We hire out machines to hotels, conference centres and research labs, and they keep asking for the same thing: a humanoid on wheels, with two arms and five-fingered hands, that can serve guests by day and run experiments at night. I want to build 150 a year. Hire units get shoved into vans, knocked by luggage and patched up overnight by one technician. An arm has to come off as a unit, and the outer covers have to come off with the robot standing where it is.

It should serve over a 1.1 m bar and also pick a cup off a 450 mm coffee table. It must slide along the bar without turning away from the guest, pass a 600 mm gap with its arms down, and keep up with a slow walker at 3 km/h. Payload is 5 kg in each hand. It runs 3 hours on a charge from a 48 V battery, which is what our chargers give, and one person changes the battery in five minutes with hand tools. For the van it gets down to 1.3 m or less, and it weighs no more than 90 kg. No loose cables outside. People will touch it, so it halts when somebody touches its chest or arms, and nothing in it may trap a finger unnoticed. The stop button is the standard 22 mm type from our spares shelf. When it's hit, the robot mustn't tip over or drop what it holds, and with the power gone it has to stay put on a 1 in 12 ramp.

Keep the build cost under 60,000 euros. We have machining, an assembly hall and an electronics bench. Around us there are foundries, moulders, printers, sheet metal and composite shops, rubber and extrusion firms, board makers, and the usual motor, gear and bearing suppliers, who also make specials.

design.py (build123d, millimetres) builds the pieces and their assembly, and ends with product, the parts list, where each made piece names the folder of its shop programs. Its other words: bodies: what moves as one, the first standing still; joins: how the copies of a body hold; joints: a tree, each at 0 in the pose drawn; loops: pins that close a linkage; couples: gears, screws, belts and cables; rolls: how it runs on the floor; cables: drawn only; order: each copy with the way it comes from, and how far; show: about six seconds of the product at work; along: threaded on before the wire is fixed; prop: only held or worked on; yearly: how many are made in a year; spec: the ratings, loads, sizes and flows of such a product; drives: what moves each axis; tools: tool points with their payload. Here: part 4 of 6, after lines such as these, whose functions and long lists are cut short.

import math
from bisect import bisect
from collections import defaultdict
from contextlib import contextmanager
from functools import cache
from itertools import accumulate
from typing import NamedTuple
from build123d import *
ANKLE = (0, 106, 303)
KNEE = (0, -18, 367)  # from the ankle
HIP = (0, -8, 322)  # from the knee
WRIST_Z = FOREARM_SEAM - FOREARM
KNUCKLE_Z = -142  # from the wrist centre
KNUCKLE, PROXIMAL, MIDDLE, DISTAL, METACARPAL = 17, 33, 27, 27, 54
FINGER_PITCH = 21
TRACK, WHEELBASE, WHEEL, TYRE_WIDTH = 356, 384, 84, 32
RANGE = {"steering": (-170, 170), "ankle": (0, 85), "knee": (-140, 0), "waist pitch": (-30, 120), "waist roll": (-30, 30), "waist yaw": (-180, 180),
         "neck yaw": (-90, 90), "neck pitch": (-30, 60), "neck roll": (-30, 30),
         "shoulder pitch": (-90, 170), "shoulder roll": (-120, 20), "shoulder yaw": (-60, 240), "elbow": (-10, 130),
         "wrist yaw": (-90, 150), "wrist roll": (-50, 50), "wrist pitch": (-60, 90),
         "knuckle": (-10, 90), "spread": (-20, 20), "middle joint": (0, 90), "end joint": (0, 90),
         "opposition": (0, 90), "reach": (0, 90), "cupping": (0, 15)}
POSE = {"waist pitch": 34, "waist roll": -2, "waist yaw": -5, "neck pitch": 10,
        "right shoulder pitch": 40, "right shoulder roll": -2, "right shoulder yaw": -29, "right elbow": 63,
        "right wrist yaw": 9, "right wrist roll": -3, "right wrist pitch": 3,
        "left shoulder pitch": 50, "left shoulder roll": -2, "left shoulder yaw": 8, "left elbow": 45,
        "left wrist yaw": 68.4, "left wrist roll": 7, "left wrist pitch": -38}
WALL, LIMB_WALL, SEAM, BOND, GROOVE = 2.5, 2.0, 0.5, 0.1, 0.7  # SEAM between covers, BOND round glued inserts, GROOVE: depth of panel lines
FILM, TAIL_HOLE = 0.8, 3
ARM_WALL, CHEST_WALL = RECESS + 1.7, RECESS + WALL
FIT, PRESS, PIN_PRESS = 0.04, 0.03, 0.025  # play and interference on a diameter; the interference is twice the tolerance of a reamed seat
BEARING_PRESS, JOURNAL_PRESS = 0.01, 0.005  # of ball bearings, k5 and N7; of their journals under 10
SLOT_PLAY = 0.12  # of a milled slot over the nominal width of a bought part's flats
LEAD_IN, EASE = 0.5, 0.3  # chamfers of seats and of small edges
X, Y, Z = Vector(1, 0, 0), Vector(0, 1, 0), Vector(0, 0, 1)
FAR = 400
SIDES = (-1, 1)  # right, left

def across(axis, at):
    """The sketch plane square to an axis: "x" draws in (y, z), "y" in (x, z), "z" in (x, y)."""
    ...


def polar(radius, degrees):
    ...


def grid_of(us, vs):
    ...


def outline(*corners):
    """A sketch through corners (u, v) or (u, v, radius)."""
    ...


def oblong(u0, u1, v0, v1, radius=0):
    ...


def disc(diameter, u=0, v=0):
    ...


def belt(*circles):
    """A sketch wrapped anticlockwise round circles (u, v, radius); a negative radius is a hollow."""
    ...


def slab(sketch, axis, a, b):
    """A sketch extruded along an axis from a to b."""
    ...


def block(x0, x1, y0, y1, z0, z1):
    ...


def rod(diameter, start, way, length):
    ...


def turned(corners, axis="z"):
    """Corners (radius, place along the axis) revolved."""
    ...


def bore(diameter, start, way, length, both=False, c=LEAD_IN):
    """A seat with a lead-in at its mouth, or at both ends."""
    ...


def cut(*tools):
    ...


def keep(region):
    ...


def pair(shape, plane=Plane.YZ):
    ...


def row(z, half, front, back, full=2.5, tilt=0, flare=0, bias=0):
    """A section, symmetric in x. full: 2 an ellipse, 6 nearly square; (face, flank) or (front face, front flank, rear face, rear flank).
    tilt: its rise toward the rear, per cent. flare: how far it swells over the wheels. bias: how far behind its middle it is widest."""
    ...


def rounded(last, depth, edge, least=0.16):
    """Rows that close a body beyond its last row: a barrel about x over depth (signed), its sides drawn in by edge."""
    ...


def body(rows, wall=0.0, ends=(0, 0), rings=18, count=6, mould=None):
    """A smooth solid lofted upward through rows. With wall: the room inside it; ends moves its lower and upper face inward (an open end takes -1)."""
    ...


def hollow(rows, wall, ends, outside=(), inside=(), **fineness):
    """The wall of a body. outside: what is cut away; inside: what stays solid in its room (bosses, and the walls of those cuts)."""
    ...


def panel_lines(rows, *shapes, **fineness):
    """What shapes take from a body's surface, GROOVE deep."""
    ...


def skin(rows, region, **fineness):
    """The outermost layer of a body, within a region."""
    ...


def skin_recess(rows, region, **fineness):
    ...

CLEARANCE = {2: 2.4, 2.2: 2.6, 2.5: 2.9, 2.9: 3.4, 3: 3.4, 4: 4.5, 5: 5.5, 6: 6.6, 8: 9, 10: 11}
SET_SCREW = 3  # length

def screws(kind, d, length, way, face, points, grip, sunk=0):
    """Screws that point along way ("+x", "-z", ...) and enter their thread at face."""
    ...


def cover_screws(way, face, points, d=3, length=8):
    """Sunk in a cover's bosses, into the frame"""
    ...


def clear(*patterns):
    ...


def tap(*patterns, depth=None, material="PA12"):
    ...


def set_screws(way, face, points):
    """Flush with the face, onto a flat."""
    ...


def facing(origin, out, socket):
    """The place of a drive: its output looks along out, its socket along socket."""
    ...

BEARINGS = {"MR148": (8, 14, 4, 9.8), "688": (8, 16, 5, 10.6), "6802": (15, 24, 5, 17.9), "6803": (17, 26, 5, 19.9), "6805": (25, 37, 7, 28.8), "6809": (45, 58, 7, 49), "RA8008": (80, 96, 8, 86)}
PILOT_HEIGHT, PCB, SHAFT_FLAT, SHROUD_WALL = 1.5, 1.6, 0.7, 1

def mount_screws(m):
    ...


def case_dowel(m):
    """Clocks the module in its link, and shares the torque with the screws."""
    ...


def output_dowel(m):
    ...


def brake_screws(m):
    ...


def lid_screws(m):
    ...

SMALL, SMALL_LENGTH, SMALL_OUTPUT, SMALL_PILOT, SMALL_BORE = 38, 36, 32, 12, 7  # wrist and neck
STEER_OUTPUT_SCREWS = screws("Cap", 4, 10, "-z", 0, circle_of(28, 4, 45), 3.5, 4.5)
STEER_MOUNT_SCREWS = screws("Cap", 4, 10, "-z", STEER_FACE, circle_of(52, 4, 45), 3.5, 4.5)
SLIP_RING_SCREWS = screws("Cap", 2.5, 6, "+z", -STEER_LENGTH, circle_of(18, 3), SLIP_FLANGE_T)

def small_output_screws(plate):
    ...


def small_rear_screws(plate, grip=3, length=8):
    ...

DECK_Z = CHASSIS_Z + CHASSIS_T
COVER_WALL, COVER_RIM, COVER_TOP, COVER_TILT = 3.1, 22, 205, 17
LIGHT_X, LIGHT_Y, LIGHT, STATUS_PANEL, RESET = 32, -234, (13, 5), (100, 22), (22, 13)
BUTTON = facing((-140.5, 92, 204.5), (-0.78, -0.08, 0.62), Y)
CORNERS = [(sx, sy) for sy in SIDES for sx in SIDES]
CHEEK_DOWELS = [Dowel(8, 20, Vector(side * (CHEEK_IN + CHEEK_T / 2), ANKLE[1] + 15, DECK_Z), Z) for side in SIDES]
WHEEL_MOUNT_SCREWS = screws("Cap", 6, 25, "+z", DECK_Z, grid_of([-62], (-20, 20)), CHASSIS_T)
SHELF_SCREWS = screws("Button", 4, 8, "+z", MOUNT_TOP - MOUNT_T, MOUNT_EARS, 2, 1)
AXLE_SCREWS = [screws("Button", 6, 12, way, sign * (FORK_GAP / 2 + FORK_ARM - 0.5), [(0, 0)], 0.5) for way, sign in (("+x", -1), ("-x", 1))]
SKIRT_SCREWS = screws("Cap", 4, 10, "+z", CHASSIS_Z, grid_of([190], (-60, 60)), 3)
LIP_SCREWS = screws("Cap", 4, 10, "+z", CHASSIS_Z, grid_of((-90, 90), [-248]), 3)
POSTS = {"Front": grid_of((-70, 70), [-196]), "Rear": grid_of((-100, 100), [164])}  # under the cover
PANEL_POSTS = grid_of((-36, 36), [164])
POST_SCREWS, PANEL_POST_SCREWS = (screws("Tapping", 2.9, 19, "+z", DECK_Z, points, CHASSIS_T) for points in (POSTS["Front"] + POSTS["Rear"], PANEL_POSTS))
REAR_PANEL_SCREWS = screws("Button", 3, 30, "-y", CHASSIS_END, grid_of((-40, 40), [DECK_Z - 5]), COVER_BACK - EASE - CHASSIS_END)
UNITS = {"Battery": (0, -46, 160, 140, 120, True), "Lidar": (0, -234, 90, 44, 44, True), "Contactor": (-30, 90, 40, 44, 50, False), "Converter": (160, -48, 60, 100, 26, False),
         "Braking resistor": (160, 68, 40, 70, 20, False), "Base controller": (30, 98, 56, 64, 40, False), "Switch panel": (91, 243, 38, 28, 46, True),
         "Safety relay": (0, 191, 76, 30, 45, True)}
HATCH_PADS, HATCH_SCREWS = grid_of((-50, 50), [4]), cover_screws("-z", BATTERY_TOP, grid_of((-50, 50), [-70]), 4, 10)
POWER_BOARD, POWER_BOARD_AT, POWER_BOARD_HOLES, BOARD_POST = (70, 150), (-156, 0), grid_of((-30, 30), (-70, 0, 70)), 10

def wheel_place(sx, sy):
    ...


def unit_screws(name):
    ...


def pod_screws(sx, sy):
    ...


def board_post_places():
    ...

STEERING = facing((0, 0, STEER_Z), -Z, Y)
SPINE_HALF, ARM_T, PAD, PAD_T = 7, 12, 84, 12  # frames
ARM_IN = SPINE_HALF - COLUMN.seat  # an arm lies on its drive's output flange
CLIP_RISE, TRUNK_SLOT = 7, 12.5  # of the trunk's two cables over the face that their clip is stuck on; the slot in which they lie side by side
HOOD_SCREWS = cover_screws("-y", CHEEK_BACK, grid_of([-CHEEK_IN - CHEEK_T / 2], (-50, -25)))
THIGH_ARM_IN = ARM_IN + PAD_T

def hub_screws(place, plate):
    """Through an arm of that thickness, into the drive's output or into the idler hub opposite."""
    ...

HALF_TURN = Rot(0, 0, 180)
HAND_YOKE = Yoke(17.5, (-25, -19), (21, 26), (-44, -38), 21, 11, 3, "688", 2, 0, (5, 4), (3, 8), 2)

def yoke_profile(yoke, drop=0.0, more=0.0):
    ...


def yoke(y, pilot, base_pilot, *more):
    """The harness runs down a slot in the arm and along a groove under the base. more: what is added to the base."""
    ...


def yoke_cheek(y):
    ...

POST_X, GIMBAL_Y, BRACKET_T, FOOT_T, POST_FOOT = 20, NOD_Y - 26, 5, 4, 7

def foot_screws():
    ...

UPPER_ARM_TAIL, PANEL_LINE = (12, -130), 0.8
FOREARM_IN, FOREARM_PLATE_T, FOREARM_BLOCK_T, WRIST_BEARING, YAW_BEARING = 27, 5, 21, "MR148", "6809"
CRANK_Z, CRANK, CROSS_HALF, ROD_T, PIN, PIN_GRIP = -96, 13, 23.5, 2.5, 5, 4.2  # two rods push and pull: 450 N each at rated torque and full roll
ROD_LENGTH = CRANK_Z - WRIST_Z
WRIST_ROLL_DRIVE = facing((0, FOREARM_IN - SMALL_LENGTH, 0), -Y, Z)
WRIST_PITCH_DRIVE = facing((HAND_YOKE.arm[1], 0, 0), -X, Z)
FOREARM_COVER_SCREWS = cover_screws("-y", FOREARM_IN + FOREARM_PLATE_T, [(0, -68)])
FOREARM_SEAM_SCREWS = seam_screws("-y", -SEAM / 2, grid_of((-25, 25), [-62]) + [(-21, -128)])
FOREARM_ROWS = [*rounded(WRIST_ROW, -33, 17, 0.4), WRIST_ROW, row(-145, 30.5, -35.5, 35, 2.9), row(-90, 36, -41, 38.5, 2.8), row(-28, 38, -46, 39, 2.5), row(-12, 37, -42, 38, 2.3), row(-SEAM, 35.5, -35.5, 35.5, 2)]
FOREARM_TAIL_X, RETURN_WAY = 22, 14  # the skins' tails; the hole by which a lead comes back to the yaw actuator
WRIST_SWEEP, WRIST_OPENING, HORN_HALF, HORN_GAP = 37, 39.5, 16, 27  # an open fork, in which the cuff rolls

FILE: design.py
def make_wrist_crank():
    face = FOREARM_IN - SMALL_LENGTH
    with BuildPart() as crank:
        with BuildSketch(across("y", face)):
            Circle(18)
        extrude(amount=FOOT_T)
        with BuildSketch(across("y", face)):
            with Locations((-CRANK, 0), (CRANK, 0)):
                Circle(4.5)
        extrude(amount=CROSS_HALF + face)
        cut(bore(SMALL_PILOT, (0, face, 0), -Y, FOOT_T), *pair(bore(PIN, (CRANK, -CROSS_HALF, 0), Y, CROSS_HALF + face)))
        clear(foot_screws().moved(WRIST_ROLL_DRIVE))
    return crank.part


def make_wrist_rod():
    """Drawn hanging from the crank's pin; its eyes run greased on the steel pins."""
    with BuildPart() as part:
        with BuildSketch(across("y", -CROSS_HALF - 0.5)):
            add(belt((0, 0, 5), (-7, -8, -4), (-7, 8 - ROD_LENGTH, -4), (0, -ROD_LENGTH, 5), (7, 8 - ROD_LENGTH, -4), (7, -8, -4)))
            with Locations((0, 0), (0, -ROD_LENGTH)):
                Circle(PIN / 2, mode=Mode.SUBTRACT)
        extrude(amount=ROD_T)
    return part.part


def make_rod_pin():
    grip, run = (PIN + PIN_PRESS) / 2, (PIN - FIT) / 2
    with BuildPart() as pin:
        with BuildSketch(Plane.XZ):
            add(outline((0, -PIN_GRIP), (grip - 0.3, -PIN_GRIP), (grip, 0.3 - PIN_GRIP), (grip, 0), (run, 0.2), (run, 2.9), (run - 0.3, 3.2), (0, 3.2)))
        revolve(axis=Axis.Z)
    return pin.part


def make_trunnion():
    d, _, width, ring = BEARINGS[WRIST_BEARING]
    grip, journal, shoulder, end = (d + PRESS) / 2, (d + JOURNAL_PRESS) / 2, FOREARM_IN - CROSS_HALF, FOREARM_IN - CROSS_HALF + width
    with BuildPart() as pin:
        with BuildSketch(Plane.XZ):
            add(outline((0, -PIN_GRIP), (grip - 0.3, -PIN_GRIP), (grip, 0.3 - PIN_GRIP), (grip, 0), (ring / 2 - 0.1, 0), (ring / 2 - 0.1, shoulder), (journal, shoulder), (journal, end - 0.3), (journal - 0.3, end), (0, end)))
        revolve(axis=Axis.Z)
    return pin.part


def cross_screws():
    return small_rear_screws(3.5, 1.7, 6).moved(WRIST_PITCH_DRIVE)


def make_wrist_cross():
    """A cup round the pitch actuator, with seats for two trunnions and the rods' pins, and a hole for the actuator's cable."""
    mouth, floor, (spigot, _, width, _) = HAND_YOKE.arm[1] + 1.2, HAND_YOKE.arm[1] + SMALL_LENGTH, BEARINGS[HAND_YOKE.bearing]
    with BuildPart() as cross:
        with BuildSketch(across("x", mouth)):
            RectangleRounded(2 * CROSS_HALF, 43, 16)
        extrude(amount=HAND_YOKE.cheek[0] - 0.5 - mouth)
        add([rod(spigot + 2, (floor, 0, 0), X, HAND_YOKE.cheek[0] - floor), rod(spigot + JOURNAL_PRESS, (floor, 0, 0), X, HAND_YOKE.cheek[0] + width - floor)])
        cut(bore(SMALL, (mouth, 0, 0), X, floor - mouth), bore(BEARINGS[WRIST_BEARING][0], (0, -CROSS_HALF, 0), Y, 2 * CROSS_HALF, True),
            *pair(bore(PIN, (CRANK, -CROSS_HALF, 0), Y, CROSS_HALF)), rod(6, (0, 0, 0), Z, FAR))
        clear(cross_screws())
    return cross.part


def wrist_opening(more=0.0):
    """It leaves two horns, whose ends are round about the roll axis, so that the pitched hand rolls past them."""
    half = HORN_HALF - more
    horn = slab(belt((0, WRIST_Z, half), (half, 0, 0), (-half, 0, 0)), "y", HORN_GAP, FAR)
    return rod(2 * (WRIST_OPENING + more), (0, -FAR, WRIST_Z), Y, 2 * FAR).cut(*pair(horn, Plane.XZ))


def forearm_skinned(less=0.0):
    """All but the vent on each flank."""
    vents = slab(oblong(-21.2 - less, 21.2 + less, -14.2 - less, 9, 6.2 + less), "x", -FAR, FAR)
    return block(-60, 60, -60, 60, WRIST_Z - 29 + less, 1).cut(vents)


@cache
def forearm_wall():
    passage = block(1.6 - HORN_HALF, HORN_HALF - 1.6, -FOREARM_IN - 1, FOREARM_IN + 1, WRIST_Z + 25, WRIST_Z + 45)
    rods = block(-CRANK - 4, CRANK + 4, -FOREARM_IN + 0.1, 1, WRIST_Z + 25, WRIST_Z + 45)
    plates = block(-12, 12, -FOREARM_IN - FOREARM_PLATE_T - 0.2, FOREARM_IN + FOREARM_PLATE_T + 0.2, WRIST_Z - 10, CRANK_Z)
    tails = rod(TAIL_HOLE, (FOREARM_TAIL_X, -FAR, CRANK_Z), Y, 2 * FAR)
    wall = hollow(FOREARM_ROWS, ARM_WALL, (LIMB_WALL, -1), [wrist_opening(), passage, rods, plates, tails], [wrist_opening(1.4), *FOREARM_COVER_SCREWS.bosses(), *FOREARM_SEAM_SCREWS.columns(9)], rings=20)
    return wall.cut(skin_recess(FOREARM_ROWS, forearm_skinned(), rings=20))


def forearm_vent(half):
    """On each flank, across the seam."""
    return [block(-FAR, FAR, half * y, half * (y + 1.2), -11, -6) for y in range(2, 16, 3)]


def make_forearm_front_shell():
    with BuildPart() as shell:
        add(forearm_wall(), clean=False)
        cut(block(-FAR, FAR, -SEAM / 2, FAR, -FAR, FAR), *forearm_vent(-1), *FOREARM_SEAM_SCREWS.tapped())
    return shell.part


def make_forearm_rear_shell():
    with BuildPart() as shell:
        add(forearm_wall(), clean=False)
        cut(block(-FAR, FAR, -FAR, SEAM / 2, -FAR, FAR).cut(*FOREARM_SEAM_SCREWS.pads(7)), *forearm_vent(1), *FOREARM_SEAM_SCREWS.clearance(), *FOREARM_COVER_SCREWS.clearance())
    return shell.part


def forearm_skin(half):
    with BuildPart() as film:
        add(skin(FOREARM_ROWS, forearm_skinned(PANEL_LINE) & block(-FAR, FAR, half * SEAM / 2, half * FAR, -FAR, FAR), rings=20), clean=False)
        cut(wrist_opening(), *FOREARM_SEAM_SCREWS.clearance(), *FOREARM_COVER_SCREWS.clearance())
    return film.part


def make_forearm_front_skin():
    return forearm_skin(-1)


def make_forearm_rear_skin():
    return forearm_skin(1)


# ---------------------------------------------------------------- wrist and hand, drawn about the wrist's centre; in the palm the thumb lies toward +x
YOKE_IN_HAND = Rot(0, 0, -90)
HAND_YOKE_SCREWS = small_output_screws(HAND_YOKE.arm[1] - HAND_YOKE.arm[0]).moved(facing((0, HAND_YOKE.arm[1], 0), -Y, Z))
COLLAR, PALM_TOP, PALM_HALF = 50, -60, 8
HAND_SCREWS = screws("Cap", 4, 25, "-z", PALM_TOP, grid_of((-14, 14), [0]), HAND_YOKE.base[0] - PALM_TOP + 2, 4)
CUFF_SCREWS = cover_screws("-x", HAND_YOKE.half, grid_of((-7, 7), [sum(HAND_YOKE.base) / 2]), 2, 6)
CUFF_ROWS = [row(-48, 27, -29, 29, 2.3), row(-44, 29, -33, 33, 2.7), row(-34, 29.3, -34, 34, 3.4), row(-15, 29.3, -32, 32, 4), row(8, 29.2, -31, 31, 4), row(22, 27.5, -30, 30, 4)]
CUFF_EAR, WRIST_CAMERA = 20, facing((0, -24, -42.5), -Y, Z)
CUFF_WINDOW = 14.5  # half width of its opening over the yoke's base
LINK, LINK_EDGE, THUMB_LINK, THUMB_LINK_EDGE, FORK, REACH = 17, 4, 20, 5, 13, 9  # REACH: from a finger joint to the link that holds its drive
OUTPUT, TANG = 7, 4  # a drive's steel output: its diameter, and the width over the flats, which run right across each end


class Barrel(NamedTuple):
    """A finger drive slides with its barrel into its link, and set screws in the barrel's grooves keep it there.
    A drive that carries a whole digit has a flat neck too, which lies in a slot across the link and takes the twist"""
    diameter: float
    length: float
    head: float
    room: float  # from its axis to the root of the fork that it turns in
    holder: float  # thickness of its link
    key: float  # depth of the slot

    screw = property(lambda b: REACH + b.key + 3.5)


BARRELS = {"Finger": Barrel(12, 10, 12, 6.8, LINK, 0), "Knuckle": Barrel(12, 25, 14, 7.4, 2 * PALM_HALF, 4), "Thumb": Barrel(16, 17, 14, 7.4, THUMB_LINK, 4)}
SHORT_BARREL, LONG_BARREL, THUMB_BARREL = (barrel.length for barrel in BARRELS.values())
DRIVE_WIDTH, FORK_CORNER, CUPPING_END, LEAD, HAND_WAY = 9.6, 8, 6, 6, 10  # the last two pass a finger's plug and the wrist's
HAND_WAY_Z = PALM_TOP - 6
COIL_X, COIL_RADII, COIL_SWEEP = 5.4, (5.4, 4.2), 450  # the flexible circuit is wound round each joint's shaft, between the drive's head and the fork
SPOT_FACE, SPOT_DEPTH, HEAD_GAP = 6.6, 0.4, 0.2  # a joint screw's head is sunk in the fork's arm, which locks the output in its slot, and stays clear of the output's end
OUTPUT_END = LINK / 2 - SPOT_DEPTH - HEAD_GAP
FINGER_SCREWS = [screws("Wafer", 2, 4, way, sign * OUTPUT_END, [(0, 0)], HEAD_GAP) for way, sign in (("+x", -1), ("-x", 1))]
FINGERS = {name: FINGER_PITCH * (1.5 - k) for k, name in enumerate(("index", "middle", "ring", "little"))}
THUMB_ROOT, CUPPING = (30, 0, -78), (-16, 0, -92)
PALM_EDGE = KNUCKLE_Z + REACH
BACK_COVER_SCREWS = screws("Cap", 2, 6, "-y", PALM_HALF, [*grid_of((39.5, 21, 0, -18.5), [-122]), (18.3, -65)], 2, 20)
PALM_COVER_SCREWS = screws("Cap", 2, 6, "+y", -PALM_HALF, grid_of((21, 0), [-122]), 2, 20)
HAND_BOARD, HAND_BOARD_Z, HAND_BOARD_HOLES = (34, 34), -87, [(0, -13), (-13, 13), (13, 13)]
WASHER = 2  # a nylon spacer, which leaves room for the parts under the board
HAND_BOARD_TAPS = [(0, HAND_BOARD_Z - 13), (-13, HAND_BOARD_Z + 13)]
HAND_PORTS = {"middle": (8, -13.5), "cupping": (13.5, -3), "index": (13.5, 5.5), "ring": (-8, -13.5), "little": (-13.5, -3), "thumb": (-13.5, 5.5)}  # from the middle of the board
LEAD_HOLES = {**{name: (u - 1.5 * (name == "index") + 1.5 * (name == "little"), PALM_EDGE + LONG_BARREL + 1) for name, u in FINGERS.items()},
              "thumb": (THUMB_ROOT[0] - REACH - LONG_BARREL - 1, THUMB_ROOT[2]), "cupping": (CUPPING[0] + REACH + LONG_BARREL + 1, CUPPING[2])}
HAND_ROWS = [row(-148, 45, -13, 12.5, 6.5), row(PALM_EDGE, 45, -13.5, 12.8, 6.5), row(-120, 45, -16, 14, 6), row(-104, 41.5, -19, 16, 4.2), row(-84, 31, -20.5, 18, 3.2), row(-70, 26, -21, 19.5, 2.7),
             row(PALM_TOP - SEAM, 24.5, -22, 22, 2.2)]
HAND_WALL, HAND_SPLIT = 1.6, -2
THUMB_WAYS = (26, 70, -128, -70, 12), (17, 70, -111, -82, 8)  # cut from the palm cover, for the thumb's root and for its link in full opposition
KNUCKLE_HOOD, SCALLOP = 9.8, (20, 4)  # the back runs on over the knuckles, above that height; diameter and depth of its scallop at each
FINGER_COVER = (12, 1.3, 19)  # width, height, length
THUMB_ROWS = [row(REACH - METACARPAL, 11.6, -11.6, 11.6, 3.6), row(-34, 12.6, -13.2, 13.2, 3), row(-20, 12.6, -13.5, 13.5, 3), row(-REACH - 2, 11.6, -11.6, 11.6, 3.6)]
TIP_ROOT = -15
TIP_ROW = row(-19, 8.2, -8.6, 7.8, 2.8)
TIP_ROWS = [*rounded(TIP_ROW, -TIP_ROW[0] - DISTAL, 6, 0.25), TIP_ROW, row(TIP_ROOT, 8.4, -8.5, 8.4, 3.2)]


def make_hand_yoke():
    with BuildPart() as part:
        add(yoke(HAND_YOKE, SMALL_PILOT, HAND_WAY))
        clear(HAND_YOKE_SCREWS, HAND_SCREWS)
        tap(CUFF_SCREWS.moved(HALF_TURN))
    return part.part


def make_hand_yoke_cheek():
    return yoke_cheek(HAND_YOKE)


def collar_flats():
    """A flat on back and palm, each between two notches."""
    notches = [belt((*polar(COLLAR / 2, angle), 2.5), (*polar(COLLAR, angle), 2.5)) for angle in (45, 135)]
    return [s for sketch in (oblong(-15, 15, COLLAR / 2 - 2.5, COLLAR), *notches) for s in pair(slab(sketch, "z", PALM_TOP - 0.5, HAND_YOKE.base[0] - 2), Plane.XZ)]


def make_wrist_collar():
    r, top = COLLAR / 2, HAND_YOKE.base[0]
    with BuildPart() as collar:
        with BuildSketch(Plane.XZ):
            add(outline((HAND_WAY / 2, top), (r - 4.5, top), (r - 4.5, top - 2.5), (r - 2, top - 2.5), (r - 2, top - 6), (r - 1, top - 6), (r, top - 7), (r, PALM_TOP + 1), (r - 1, PALM_TOP), (HAND_WAY / 2, PALM_TOP)))
        revolve(axis=Axis.Z)
        clear(HAND_SCREWS._replace(sunk=0))
        cut(*collar_flats())
    return collar.part


@cache
def cuff():
    """The half at -x: a band round the yoke's base, and an ear over its arm."""
    low, high = HAND_YOKE.base
    side = belt((0, 0, CUFF_EAR), (-CUFF_EAR - 16, -20, -16), (-45, -36, 0), (-45, -60, 0), (45, -60, 0), (45, -36, 0), (CUFF_EAR + 16, -20, -16))
    horns = slab(belt((0, 0, WRIST_SWEEP + 0.7), (60, -10, 0), (60, 30, 0), (-60, 30, 0), (-60, -WRIST_SWEEP - 0.7, 0)), "x", -HAND_YOKE.cheek[0], FAR)
    pocket = [slab(yoke_profile(HAND_YOKE, 2.5, 0.7), "x", -HAND_YOKE.cheek[1] - 0.5, 0), block(-HAND_YOKE.cheek[0] - 0.5, 0, -HAND_YOKE.half, HAND_YOKE.half, low - 0.5, high + 2), rod(COLLAR - 3, (0, 0, low), -Z, 10)]
    with BuildPart() as part:
        add(body(CUFF_ROWS, rings=10), clean=False)
        keep(slab(side, "x", -FAR, -SEAM / 2))
        cut(block(-HAND_YOKE.cheek[0], 0, -CUFF_WINDOW, CUFF_WINDOW, high, 0))
        cut(horns, *pocket, WRIST_CAMERA * rod(7, (0, 0, -3), Z, 20), WRIST_CAMERA * rod(3, (0, 0, -1), Y, 10), *CUFF_SCREWS.moved(HALF_TURN).moved(YOKE_IN_HAND).clearance())
    return part.part


def make_cuff_a():
    return cuff()


def make_cuff_b():
    return mirror(cuff(), Plane.YZ)


def make_wrist_camera():
    with BuildPart() as part:
        add(turned([(0, -2), (3.5 - FIT, -2), (3.5 - FIT, 11, 3), (0, 11)]))
    return part.part


def finger_drive(kind):
    """A gear motor that turns a cycloid stage in its head through a bevel; the output passes through the head along x."""
    b, half = BARRELS[kind], (DRIVE_WIDTH - FIT) / 2
    r, pin, flat, end = b.head / 2, (b.diameter - FIT) / 2, b.holder / 2 - SET_SCREW, -REACH - b.length
    with BuildPart() as case:
        with BuildSketch(across("x", -half)):
            add(belt((0, 0, r), (-r, -REACH, 0), (r, -REACH, 0)))
            if b.key:
                add(oblong(SEAM - b.holder / 2, b.holder / 2 - SEAM, -REACH - b.key, -REACH))
            Circle(OUTPUT / 2 + 0.05, mode=Mode.SUBTRACT)
        extrude(amount=2 * half)
        add(turned([(0, -REACH), (pin, -REACH), (pin, end + EASE), (pin - EASE, end), (0, end)]))
        cut(*pair(block(-pin, pin, flat, pin + 1, -b.screw - 1.5, -b.screw + 1.5), Plane.XZ))
    return case.part


def make_finger_drive_case():
    return finger_drive("Finger")


def make_knuckle_drive_case():
    return finger_drive("Knuckle")


def make_thumb_drive_case():
    return finger_drive("Thumb")


def drive_output():
    half, end = FORK / 2 - 0.05, OUTPUT_END
    with BuildPart() as part:
        add(rod(OUTPUT, (-end, 0, 0), X, 2 * end))
        cut(*(flat for side in pair(block(half, end, (TANG - FIT) / 2, OUTPUT, -OUTPUT, OUTPUT)) for flat in pair(side, Plane.XZ)))
        tap(*FINGER_SCREWS)
    return part.part


def make_finger_drive_output():
    return drive_output()


def make_knuckle_drive_output():
    return drive_output()


def make_thumb_drive_output():
    return drive_output()


def link_bar(z0, z1, size=LINK, edge=LINK_EDGE):
    with BuildPart() as bar:
        with BuildSketch(Plane.XY.offset(z0)):
            RectangleRounded(size, size, edge)
        extrude(amount=z1 - z0)
    return bar.part


def spot_face(centre, way):
    """For a joint screw's head, in the fork's arm that lies along way from the joint's centre."""
    return rod(SPOT_FACE, Vector(centre) + way * (LINK / 2 - SPOT_DEPTH), way, SPOT_DEPTH)


def finger_fork(place, kind, eye=LINK / 2, corner=FORK_CORNER, end=LINK / 2):
    """Cuts a fork about x, open toward -z, with a slot in each arm for the output's flats, and a spot face round it."""
    beyond, slot = oblong(-15, 15, -15, 0).cut(oblong(-eye, eye, -end, 20, corner)).face(), TANG + SLOT_PLAY
    cut(*(place * s for s in (slab(beyond, "x", -15, 15), block(-15, 15, -slot / 2, slot / 2, -15, OUTPUT / 2), block(-FORK / 2, FORK / 2, -15, 15, -20, BARRELS[kind].room))))
    cut(*(place * spot_face((0, 0, 0), X * side) for side in SIDES))


def neck_slot(place, kind):
    b, slot = BARRELS[kind], DRIVE_WIDTH + SLOT_PLAY
    return place * block(-slot / 2, slot / 2, -b.holder, b.holder, -REACH - b.key, -REACH)


def barrel_seat(place, kind, patterns, length=None):
    b = BARRELS[kind]
    cut(place * bore(b.diameter, (0, 0, -REACH), -Z, length or b.length + 0.5))
    if b.key:
        cut(neck_slot(place, kind))
    tap(*patterns, depth=SET_SCREW + 1)


def root_screws(x, z):
    """One from each face of the palm."""
    return [set_screws(way, sign * PALM_HALF, [(x, z)]) for way, sign in (("-y", 1), ("+y", -1))]


LINK_SCREW, THUMB_SCREW = (set_screws("-y", BARRELS[kind].holder / 2, [(0, -BARRELS[kind].screw)]) for kind in ("Finger", "Thumb"))
SPREAD, THUMB_END = Rot(0, 0, 90), Pos(0, 0, -METACARPAL) * Rot(0, 180, 0)
FINGER_SEATS = {name: Pos(u, 0, KNUCKLE_Z) * Rot(180, 0, 0) for name, u in FINGERS.items()}
FINGER_ROOT_SCREWS = {name: root_screws(u, KNUCKLE_Z + BARRELS["Knuckle"].screw) for name, u in FINGERS.items()}
THUMB_ROOT_SCREWS, CUPPING_SCREWS = (root_screws(x + sense * BARRELS["Knuckle"].screw, z) for (x, _, z), sense in ((THUMB_ROOT, -1), (CUPPING, 1)))


def phalanx(length, turn=Location()):
    """Bored right through, for its drive and the circuit that runs on from it."""
    with BuildPart() as link:
        add(link_bar(-length - LINK / 2, -REACH))
        finger_fork(Pos(0, 0, -length), "Finger")
        barrel_seat(Location(), "Finger", [LINK_SCREW.moved(turn)], length - REACH)
    return link.part


def make_finger_cover():
    """On the back of a proximal link."""
    (width, height, length), back = FINGER_COVER, LINK / 2
    with BuildPart() as cover:
        with BuildSketch(Plane.XY.offset(-REACH - 1)):
            add(outline((-width / 2, back - 1), (width / 2, back - 1), (width / 2, back + height, 1), (-width / 2, back + height, 1)))
            RectangleRounded(LINK + 2 * BOND, LINK + 2 * BOND, LINK_EDGE + BOND, mode=Mode.SUBTRACT)
        extrude(amount=-length)
        keep(slab(oblong(-width / 2, width / 2, -REACH - 1 - length, -REACH - 1, 3), "y", 0, LINK))
    return cover.part


def make_proximal_link():
    return phalanx(PROXIMAL, SPREAD)


def make_middle_link():
    return phalanx(MIDDLE)


def make_knuckle():
    """Two forks at right angles."""
    with BuildPart() as link:
        add(link_bar(-KNUCKLE - LINK / 2, LINK / 2))
        finger_fork(Rot(180, 0, 0), "Knuckle")
        finger_fork(Pos(0, 0, -KNUCKLE) * Rot(0, 0, 90), "Thumb")
        cut(rod(2.5, (COIL_X - 0.25, COIL_X - 0.25, 0), -Z, KNUCKLE))
    return link.part


def make_distal_link():
    with BuildPart() as link:
        add(link_bar(TIP_ROOT, -REACH))
        barrel_seat(Location(), "Finger", [LINK_SCREW])
    return link.part


def make_fingertip_sensor():
    with BuildPart() as tip:
        add(body(TIP_ROWS, rings=8, count=4), clean=False)
        cut(rod(BARRELS["Finger"].diameter + 0.2, (0, 0, -REACH), -Z, SHORT_BARREL + 0.5))
    return tip.part


def make_thumb_link():
    with BuildPart() as link:
        add(link_bar(REACH - METACARPAL, -REACH, THUMB_LINK, THUMB_LINK_EDGE))
        for end in (Location(), THUMB_END):
            barrel_seat(end, "Thumb", [THUMB_SCREW.moved(end)], METACARPAL / 2 - REACH)
    return link.part


def make_thumb_shell():
    """Open toward the palm, so that it comes off backward."""
    half, screw = THUMB_LINK / 2 + BOND, BARRELS["Thumb"].screw
    with BuildPart() as shell:
        add(body(THUMB_ROWS, rings=6, count=4), clean=False)
        cut(slab(oblong(-half, half, -half, half, THUMB_LINK_EDGE + BOND), "z", -FAR, 0), block(-FAR, FAR, -FAR, -4, -FAR, 0), *(rod(CLEARANCE[2], (0, 0, z), Y, FAR) for z in (-screw, screw - METACARPAL)))
    return shell.part


CUPPING_AXIS = Plane(CUPPING, Z, X).location  # its fork opens toward the palm's middle
CUPPING_SEAT = CUPPING_AXIS * Rot(180, 0, 0)


def make_little_finger_link():
    (u, _, z), end = CUPPING, CUPPING_END
    with BuildPart() as link:
        with BuildSketch(across("y", PALM_HALF)):
            add(outline((u + end, z + LINK / 2), (u - 11, z + LINK / 2), (-39, -107), (-40, PALM_EDGE), (-23.5, PALM_EDGE), (-23.5, z - LINK / 2, 2.2), (u + end, z - LINK / 2)))
        extrude(amount=2 * PALM_HALF)
        finger_fork(CUPPING_SEAT, "Knuckle", PALM_HALF, end, end)
        barrel_seat(FINGER_SEATS["little"], "Knuckle", FINGER_ROOT_SCREWS["little"])
        cut(slab(disc(LEAD, *LEAD_HOLES["little"]), "y", -PALM_HALF, PALM_HALF))
    return link.part


THUMB_AXIS = Plane(THUMB_ROOT, Z, X).location


def make_palm():
    """Flat, and so the same for both hands."""
    thumb, notch = THUMB_ROOT[0] - REACH, CUPPING[0] + REACH
    with BuildPart() as palm:
        with BuildSketch(across("y", PALM_HALF)):
            add(outline((thumb, PALM_TOP, 2), (-20, PALM_TOP, 2), (-20, -80.5), (notch, -80.5, 2.2), (notch, -103.5, 2.2), (-20.5, -103.5), (-20.5, PALM_EDGE), (41.5, PALM_EDGE), (41.5, -118, 10),
                        (38.5, -105, 6), (thumb + 4, -91, 4), (thumb, -88, 4)))
        extrude(amount=2 * PALM_HALF)
        for name in ("index", "middle", "ring"):
            barrel_seat(FINGER_SEATS[name], "Knuckle", FINGER_ROOT_SCREWS[name])
        barrel_seat(THUMB_AXIS, "Knuckle", THUMB_ROOT_SCREWS)
        barrel_seat(CUPPING_SEAT, "Knuckle", CUPPING_SCREWS)
        tap(HAND_SCREWS)
        cut(rod(HAND_WAY, (0, 0, PALM_TOP), -Z, 7), rod(HAND_WAY + 0.5, (0, -PALM_HALF, HAND_WAY_Z), Y, FAR), *(rod(2, (p.X, -PALM_HALF, p.Z), Y, FAR) for p in BACK_COVER_SCREWS.seats),
            *(rod(2, (u, -PALM_HALF, z), Y, FAR) for u, z in HAND_BOARD_TAPS), *(rod(LEAD, (u, -PALM_HALF, z), Y, FAR) for name, (u, z) in LEAD_HOLES.items() if name != "little"))
    return palm.part


def make_hand_board():
    with BuildPart() as board:
        with BuildSketch():
            Rectangle(*HAND_BOARD)
            with Locations(*HAND_BOARD_HOLES):
                Circle(1.1, mode=Mode.SUBTRACT)
        extrude(amount=PCB)
    return board.part


def make_board_washer():
    with BuildPart() as washer:
        with BuildSketch():
            Circle(2.5)
            Circle(1.1, mode=Mode.SUBTRACT)
        extrude(amount=WASHER)
    return washer.part


@cache
def hand_wall():
    thumb = block(THUMB_ROOT[0] - REACH - 2, FAR, -FAR, LINK / 2 + 1, THUMB_ROOT[2] - 10, THUMB_ROOT[2] + 10)
    return hollow(HAND_ROWS, HAND_WALL, (-1, -1), [thumb], [*BACK_COVER_SCREWS.bosses(diameter=6.5), *PALM_COVER_SCREWS.bosses(diameter=6.5)], rings=10)


@cache
def hand_back():
    with BuildPart() as cover:
        add(hand_wall(), clean=False)
        badge = panel_lines(HAND_ROWS, slab(disc(18, 0, -98).cut(disc(16.4, 0, -98)).face(), "y", 0, FAR), rings=10)
        cut(block(-FAR, FAR, -FAR, HAND_SPLIT + SEAM / 2, -FAR, 0), block(-FAR, FAR, -FAR, KNUCKLE_HOOD, -FAR, PALM_EDGE), badge, *BACK_COVER_SCREWS.clearance())
        cut(block(0, THUMB_ROOT[0] - REACH + EASE, 0, PALM_HALF, THUMB_ROOT[2], 0))  # for the palm's corner
        cut(*(rod(SCALLOP[0], (u, 0, HAND_ROWS[0][0] + SCALLOP[1] - SCALLOP[0] / 2), Y, FAR) for u in FINGERS.values()))
    return cover.part


@cache
def palm_cover():
    with BuildPart() as cover:
        add(hand_wall(), clean=False)
        cut(block(-FAR, FAR, HAND_SPLIT - SEAM / 2, FAR, -FAR, 0), block(-FAR, FAR, -FAR, FAR, -FAR, PALM_EDGE), block(-FAR, -24, -FAR, FAR, -FAR, -100),
            *(slab(oblong(*way), "y", -FAR, 0) for way in THUMB_WAYS), *PALM_COVER_SCREWS.clearance())
    return cover.part


def make_left_hand_back():
    return hand_back()


def make_right_hand_back():
    return mirror(hand_back(), Plane.XZ)


def make_left_palm_cover():
    return palm_cover()


def make_right_palm_cover():
    return mirror(palm_cover(), Plane.XZ)


# ---------------------------------------------------------------- what it serves
SAUCER_AT, HANDLE_TURN, SAUCER_FLOOR = (23, -585, 845), 134, 7


def make_saucer():
    with BuildPart() as saucer:
        add(turned([(0, 0), (48, 0), (52, 5, 4), (83, 17, 1), (82, 20, 1), (44, SAUCER_FLOOR, 20), (0, SAUCER_FLOOR)]))
    return saucer.part


def make_cup():
    with BuildPart() as part:
        add(turned([(0, 0), (33, 0, 4), (51, 20, 32), (50, 50, 50), (46, 66, 1), (43, 66, 1), (47, 49, 47), (47.5, 22, 28), (31, 5, 4), (0, 5)]))
        add(slab(disc(42, 52, 36).cut(disc(31, 52, 36)).face(), "y", -5, 5).cut(turned([(0, 8), (40, 8), (48, 28), (48.5, 44), (45, 64), (0, 64)])))
    return part.part


# ---------------------------------------------------------------- links, joints and order of assembly
PLACES, BODIES, STEPS = defaultdict(list), {"base": []}, [[]]
JOINS, JOINTS, COUPLES, LOOPS, DRIVES, CABLES, TOOLS, WHEELS = ([] for _ in range(8))

class Link(NamedTuple):
    name: str
    frame: Location

    def at(self, place):
        return Link(self.name, self.frame * place)

    def point(self, *p):
        return list((self.frame * Pos(*p)).position)

    def way(self, v):
        return list((self.frame * Pos(v)).position - self.frame.position)

    def add(self, piece, *joins):
        """One more copy of a piece; joins are (other copy, kind)."""
        PLACES[piece].append(self.frame)
        name = f"{piece}-{len(PLACES[piece])}"
        BODIES[self.name].append(name)
        JOINS.extend([name, other, kind] for other, kind in joins)
        return name

    def step(self, copies, come=None, travel=100):
        """come: the way from which it comes, or a list of moves from its place outward."""
        way = {"path": [self.way(move) for move in come]} if isinstance(come, list) else {"from": self.way(come), "travel": travel} if come else {}
        STEPS[-1].append({"put": copies, **way})

    def put(self, piece, come=None, *joins, travel=100):
        name = self.add(piece, *joins)
        self.step([name], come, travel)
        return name

    def fasten(self, *patterns, travel=None):
        for s in patterns:
            SCREWS[s.name] = s[:3]
            self.step([self.at(Plane(p, z_dir=-s.way).location).add(s.name) for p in s.seats], -s.way, travel or s.length + min(s.sunk, 60) + 4)

    def pin(self, dowel, holder, sense=1):
        """Sets a dowel in the part that is there; sense: from which end of its way it comes."""
        self.at(Plane(dowel.middle - dowel.way * sense * dowel.length / 2, z_dir=dowel.way * sense).location).put(dowel.name, Z, (holder, "glue"), travel=dowel.length)
        DOWELS[dowel.name] = dowel[:2]

    def hinge(self, name, child, axis, limits=None, angle=None):
        """The body that turns on this one, about this frame's origin."""
        angle = POSE.get(name, 0) if angle is None else angle
        JOINTS.append({"name": name, "type": "hinge", "on": self.name, "moves": child, "at": self.point(0, 0, 0), "axis": self.way(axis), **({"range": [v - angle for v in limits]} if limits else {})})
        BODIES[child] = []
        return Link(child, self.frame * Location((0, 0, 0), tuple(axis), angle))

    @contextmanager
    def group(self, name, come, travel=150):
        """What is built aside first, and then comes as one."""
        STEPS.append([])
        yield
        steps = STEPS.pop()
        STEPS[-1].append({"group": name, "steps": steps})
        self.step(["@" + name], come, travel)


SCREWS, DOWELS, CASES, FORKS = {}, {}, {}, {}


def shifted(corners, offset, twist=0):
    """The same way, at an offset that follows its bends, and twists by so many degrees along the longest leg."""
    legs = [b[1] - a[1] for a, b in zip(corners, corners[1:])]
    ways, longest = [leg.normalized() for leg in legs], max(range(len(legs)), key=lambda k: legs[k].length)
    offset, out = offset - ways[0] * offset.dot(ways[0]), []
    for k, ((name, point), a, b) in enumerate(zip(corners, ways[:1] + ways, ways + ways[-1:])):
        offset = offset.rotate(Axis((0, 0, 0), a), twist) if k == longest + 1 else offset
        lean = offset.dot(b) / (1 + a.dot(b))
        out.append((name, point + offset - a * lean))
        offset -= (a + b) * lean
    return out


def rounded_way(d, corners):
    """Stations (body, point, direction) along corners, each of which is rounded to three diameters."""
    legs = [b[1] - a[1] for a, b in zip(corners, corners[1:])]
    leads = [0, *(max(3.1 * d * math.tan(math.radians(a.get_angle(b)) / 2), 0.1) for a, b in zip(legs, legs[1:])), 0]
    stations = []
    for (start, end), leg, out, into in zip(zip(corners, corners[1:]), legs, leads, leads[1:]):
        way, room = leg.normalized(), min(1, leg.length / (out + into + 0.01))
        stations += [(start[0], start[1] + way * out * room, way), (end[0], end[1] - way * into * room, way)]
    return stations[:1] + [b for a, b in zip(stations, stations[1:]) if (b[1] - a[1]).length > 0.3]


def lay(d, stations, finish):
    CABLES.append({"d": d, "finish": finish, "through": [[name, [round(v, 2) for v in p], [round(v, 4) for v in way]] for name, p, way in stations]})


def cable(d, *runs, finish="black rubber", beside=None, twist=0):
    """runs: a link, then the corners that the cable passes on it. beside: its offset from them at the start, on the first link."""
    corners = [(link.name, Vector(link.point(p))) for link, *points in runs for p in points]
    lay(d, rounded_way(d, shifted(corners, Vector(runs[0][0].way(beside)), twist) if beside else corners), finish)


def coiled(d, lead_in, link, radii, heights, turns, lead_out, sense=1):
    """A lead that comes down a joint's axis, the link's z, and ends in a service coil, which winds and unwinds as the joint turns.
    lead_in, lead_out: runs, as for a cable; the coil starts toward the link's x and runs anticlockwise."""
    corners = lambda runs: [(on.name, Vector(on.point(p))) for on, *points in runs for p in points]
    bend, count, (outer, inner), (top, bottom) = 3.1 * d, round(6 * turns), radii, heights
    stations = rounded_way(d, corners([*lead_in, (link, (0, 0, top), (sense * (bend + 0.1), 0, top))]))[:-1]
    first = math.degrees(math.atan2(bend, math.sqrt((outer - bend) ** 2 - bend ** 2)))
    for k in range(count + 1):
        (x, y), radius, z = polar(1, first + 360 * turns * k / count), outer + (inner - outer) * min(1, k / 3), top + (bottom - top) * k / count
        stations.append((link.name, Vector(link.point(sense * radius * x, radius * y, z)), Vector(link.way(Vector(-sense * y, x, 0)))))
    name, end, way = stations[-1]
    lay(d, stations + rounded_way(d, [(name, end), (name, end + way * (bend + 0.5)), *corners(lead_out)])[1:], "black rubber")


def trunk(*runs, across=X, flat=False, twist=0):
    """The power and the data cable, side by side."""
    beside = across * ABREAST * (0.6 if flat else 1)
    cable(FLAT if flat else TRUNK, *runs, beside=-beside, twist=twist)
    cable(FLAT_DATA if flat else DATA, *runs, finish="blue plastic", beside=beside, twist=twist)


def drive(joint, by, rating):
    rated, peak, speed, brake = rating
    DRIVES.append({"joint": joint, "by": by, "rated": rated, "peak": peak, "speed": speed, "brake": brake})


def bearing(size, inner, shaft, outer, seat, come, kind="press"):
    """Both rings in one step; each is pressed or bonded in or on what is there by then."""
    rings = [link.add(f"Bearing {size} {ring} ring", *([(other, kind)] if other else [])) for link, other, ring in ((inner, shaft, "inner"), (outer, seat, "outer"))]
    inner.step(rings, come, 70)
    return rings


def module(m, joint, ring, case, output, ratio, rating, idler=None, own=()):
    """Builds a joint module on the bench, slides it into its ring, onto a dowel, and screws it down. own: its pieces that are named after the joint, not after the size.
    Gives the outer ring of its idler bearing, whose size is idler."""
    spin, n = case.hinge(joint + " rotor", joint + " rotor", Z), m.label + " "
    g, driver_, lid_ = (f"{joint.removeprefix('left ').removeprefix('right ').capitalize()} " if piece in own else n for piece in ("reducer", "driver", "lid"))
    case.pin(case_dowel(m), ring)
    with case.group(joint + " module", Z, 30 - m.end):
        house = case.put(n + "housing")
        rear = bearing(m.bearing, spin.at(Pos(0, 0, m.wall - m.width)), None, case.at(Pos(0, 0, m.wall - m.width)), house, Z)
        case.at(Pos(*m.lead, m.brake_face)).put(n + "lead bush", Z, (house, "glue"))
        coil = case.put(n + "stator", Z, (house, "glue"))
        shaft = spin.put(n + "rotor shaft", Z, (rear[0], "press"))
        magnets = spin.put(n + "rotor", Z, (shaft, "glue"))
        reducer = [case.add(g + "reducer case"), output.add(g + "flexspline"), spin.add(g + "wave generator", (shaft, "glue"))]
        case.step(reducer, Z)
        tube = output.put(n + "cable tube", -Z, (reducer[1], "glue"), travel=120)
        case.step([case.add(n + "brake"), spin.add(n + "brake disc")], -Z)
        spin.put(n + "motor encoder ring", -Z, (shaft, "glue"))
        output.put(n + "output encoder ring", -Z, (tube, "glue"))
        case.put(driver_ + "driver", -Z)
        case.fasten(brake_screws(m))
        cover = case.put(lid_ + "lid", -Z)
        case.fasten(lid_screws(m))
        seat = idler and Pos(0, 0, m.idler - BEARINGS[idler][2])
        outer = idler and bearing(idler, case.at(seat), cover, output.at(seat), None, -Z)[1]
    case.fasten(mount_screws(m))
    output.pin(output_dowel(m), reducer[1])
    axis = next(j for j in JOINTS if j["name"] == joint)
    sense = round(Vector(axis["axis"]).dot(Vector(case.way(Z)))) * (1 if axis["on"] == case.name else -1)
    COUPLES.append({"follows": joint + " rotor", "drive": joint, "ratio": -ratio * sense, "between": [reducer[2], reducer[1]], "unit": True})
    drive(joint, [coil, magnets], rating)
    cable(m.wire, (case, (*m.lead, m.wall + 1), (*m.lead, m.board)), finish="orange plastic")
    CASES[joint] = (m, case, reducer[0])
    return outer


def actuator(kind, joint, case, output, rating, come=None):
    parts = [case.add(kind + " case"), output.add(kind + " output")]
    case.step(parts, come, 60)
    drive(joint, parts, rating)
    return parts


# Ratings: rated and peak N m at the joint, degrees a second, brake. Motor torque x ratio x 0.75, or what the reducer bears if that is less:
# column 2.35 and 4 N m at 160:1; shoulder and waist yaw 0.75 and 1.6 N m at 100:1, waist roll the same at 160:1; arm 0.36 and 0.85 N m at 100:1.
COLUMN_RATING, SHOULDER_RATING, WAIST_ROLL_RATING, ARM_RATING = (280, 480, 90, True), (56, 110, 360, True), (85, 120, 220, True), (26, 60, 430, True)
SMALL_RATING, STEERING_RATING, WHEEL_RATING = (7.5, 15, 500, True), (6, 15, 240, False), (4, 10, 1500, True)
# A finger gives 8 N at its tip, 104 from the knuckle, and 20 N at peak; so does the thumb, 131 from its reach joint.
# The hand's speeds are without load. Its drives give their rated torque up to 240 degrees a second, which is under 40 % of their input, and their peak for a second at a standstill.
FINGER_RATINGS = {"Finger": (0.45, 1.1, 600, False), "Knuckle": (0.8, 2, 600, False), "Thumb": (1.1, 2.7, 600, False)}
COLUMN_RATIO, SHOULDER_RATIO, WAIST_ROLL_RATIO, ARM_RATIO = 160, 100, 160, 100
TRUNK, DATA, BRANCH, SIGNAL, COAX, MICRO_COAX, ABREAST = 6, 5, 4, 2.5, 1.8, 0.6, 3  # diameters; half the distance between the trunk's two cables
FLAT_DATA, FLAT, RIBBON, WIRES, FLEX = 3, 2.4, 1.2, 0.7, 0.4  # thicknesses, where the wires are laid flat
PAYLOAD = 5
CLIPS = {"shank": (ARM_IN + ARM_T + CLIP_RISE, KNEE[1], KNEE[2] - 73), "thigh": (-THIGH_ARM_IN - ARM_T - CLIP_RISE, HIP[1], 215)}


def build_base(base):
    chassis = base.put("Chassis")
    for dowel in CHEEK_DOWELS:
        base.pin(dowel, chassis)
    for sx, sy in CORNERS:
        corner = f"{'front' if sy < 0 else 'rear'} {'right' if sx < 0 else 'left'}"
        mount = base.at(wheel_place(sx, sy))
        fork = mount.hinge(corner + " steering", corner + " fork", Z, RANGE["steering"])
        FORKS[sx, sy] = fork
        axle = fork.at(Pos(0, 0, WHEEL / 2))
        wheel = axle.hinge(corner + " wheel", corner + " wheel", X * sx)
        with mount.group(corner + " wheel unit", Z):
            mount.put("Wheel mount")
            output = actuator("Steering actuator", corner + " steering", mount.at(STEERING), fork.at(STEERING), STEERING_RATING, -Z)[1]
            mount.at(STEERING).fasten(STEER_MOUNT_SCREWS)
            with mount.group(corner + " slip ring", Z, 60):
                slip_ring = [mount.at(STEERING).add("Slip ring stator"), fork.at(STEERING).add("Slip ring rotor")]
                mount.step(slip_ring)
                fork.at(STEERING).put("Slip ring sleeve", Z, (slip_ring[1], "press"), (output, "press"), travel=20)
            mount.at(STEERING).fasten(SLIP_RING_SCREWS)
            axle.put("Wheel fork", -Z)
            fork.at(STEERING).fasten(STEER_OUTPUT_SCREWS)
            motor = [axle.add("Hub motor stator"), wheel.add("Hub motor wheel")]
            axle.step(motor, -Z)
            axle.fasten(*AXLE_SCREWS)
        mount.fasten(WHEEL_MOUNT_SCREWS)
        drive(corner + " wheel", motor, WHEEL_RATING)
        WHEELS.append([corner + " wheel", motor[1]])
    for name in [name for name in UNITS if name != "Battery"]:
        base.put(name, Z)
        base.fasten(unit_screws(name))
    base.at(HALF_TURN).put("Lidar", Z)
    base.at(HALF_TURN).fasten(unit_screws("Lidar"))
    base.step([base.at(place).add("Board post") for place in board_post_places()], Z)
    board = base.at(Pos(*POWER_BOARD_AT, DECK_Z + BOARD_POST))
    board.put("Power board", Z)
    board.fasten(screws("Cap", 3, 6, "-z", 0, POWER_BOARD_HOLES, PCB))
    base.step([base.at(Pos(*p)).add("Rear cover post") for p in PANEL_POSTS], Z)
    base.fasten(PANEL_POST_SCREWS)


def cover_base(base):
    """The covers go on round the finished robot, as they do after a repair."""
    with base.group("base cover", [Vector(0, -24, 130), Y * -340]):
        cover = base.put("Base cover")
        for end, points in POSTS.items():
            base.step([base.at(Pos(*p)).add(end + " cover post", (cover, "glue")) for p in points], -Z, 220)
        panel = base.put("Status panel", Z, (cover, "glue"))
        base.step([base.add("Reset button", (panel, "glue")), *(base.at(Pos(side * LIGHT_X, 0, 0)).add("Status light", (panel, "glue")) for side in SIDES)], Z)
        base.at(BUTTON).put("Stop button", Z)
        base.at(BUTTON).put("Stop button nut", -Z, travel=40)
    base.fasten(POST_SCREWS)
    with base.group("rear panel", Vector(0, 100, COVER_TILT + 1).normalized(), 240):
        panel = base.put("Rear panel")
        base.step([base.at(Pos(p.X, 0, p.Z)).add("Panel foot", (panel, "glue")) for p in REAR_PANEL_SCREWS.seats], -Y, 30)
    base.fasten(REAR_PANEL_SCREWS)
    ankle = base.at(Pos(ANKLE))
    for piece, side in (("Right ankle hood", -1), ("Left ankle hood", 1)):
        ankle.put(piece, [X * side * 20, Vector(side * 60, 0, 60)])
        ankle.fasten(HOOD_SCREWS if side < 0 else HOOD_SCREWS.mirrored())
    base.put("Lip", -Y)
    base.fasten(LIP_SCREWS)
    for turn in (Location(), HALF_TURN):
        end = base.at(turn)
        end.put("Skirt", X)
        end.fasten(SKIRT_SCREWS)
        for piece, side in (("Pod A", 1), ("Pod B", -1)):
            end.put(piece, X * side)
            end.fasten(pod_screws(side, -1))
            end.fasten(SHELF_SCREWS.moved(wheel_place(side, -1)), travel=100)


def close_base(base):
    """The battery goes in last, through the deck, as it does when it is changed."""
    base.put("Battery", [Z * 170, Y * -260])
    base.fasten(unit_screws("Battery"), travel=200)
    base.put("Deck hatch", [Z * 6, Vector(0, -20, 34), Vector(0, -200, 30)])
    base.fasten(HATCH_SCREWS)


def clip(link, point, on):
    """Holds the trunk's cables at that point, where they run upright over a plate's outer face."""
    out = X * math.copysign(1, point[0])
    link.at(Plane(Vector(point) - out * CLIP_RISE, Y, out).location).put("Cable clip", Z, (on, "glue"), travel=20)


def column_fork(link, place, arms, plate, idler):
    """Closes two arms on a column drive: its output on one side, the idler hub on the other. Gives the arms."""
    far = place * Pos(0, 0, -2 * ARM_IN) * Rot(0, 180, 0)
    link.at(far).put("Idler hub", Z, (idler, "press"))
    plates = [frame.put(piece, come) for piece, frame, come in arms]
    link.fasten(hub_screws(place, plate), hub_screws(far, plate))
    return plates


def beams(link, place):
    for turn in (Location(), HALF_TURN):
        link.at(place * turn).put("Beam", -X)
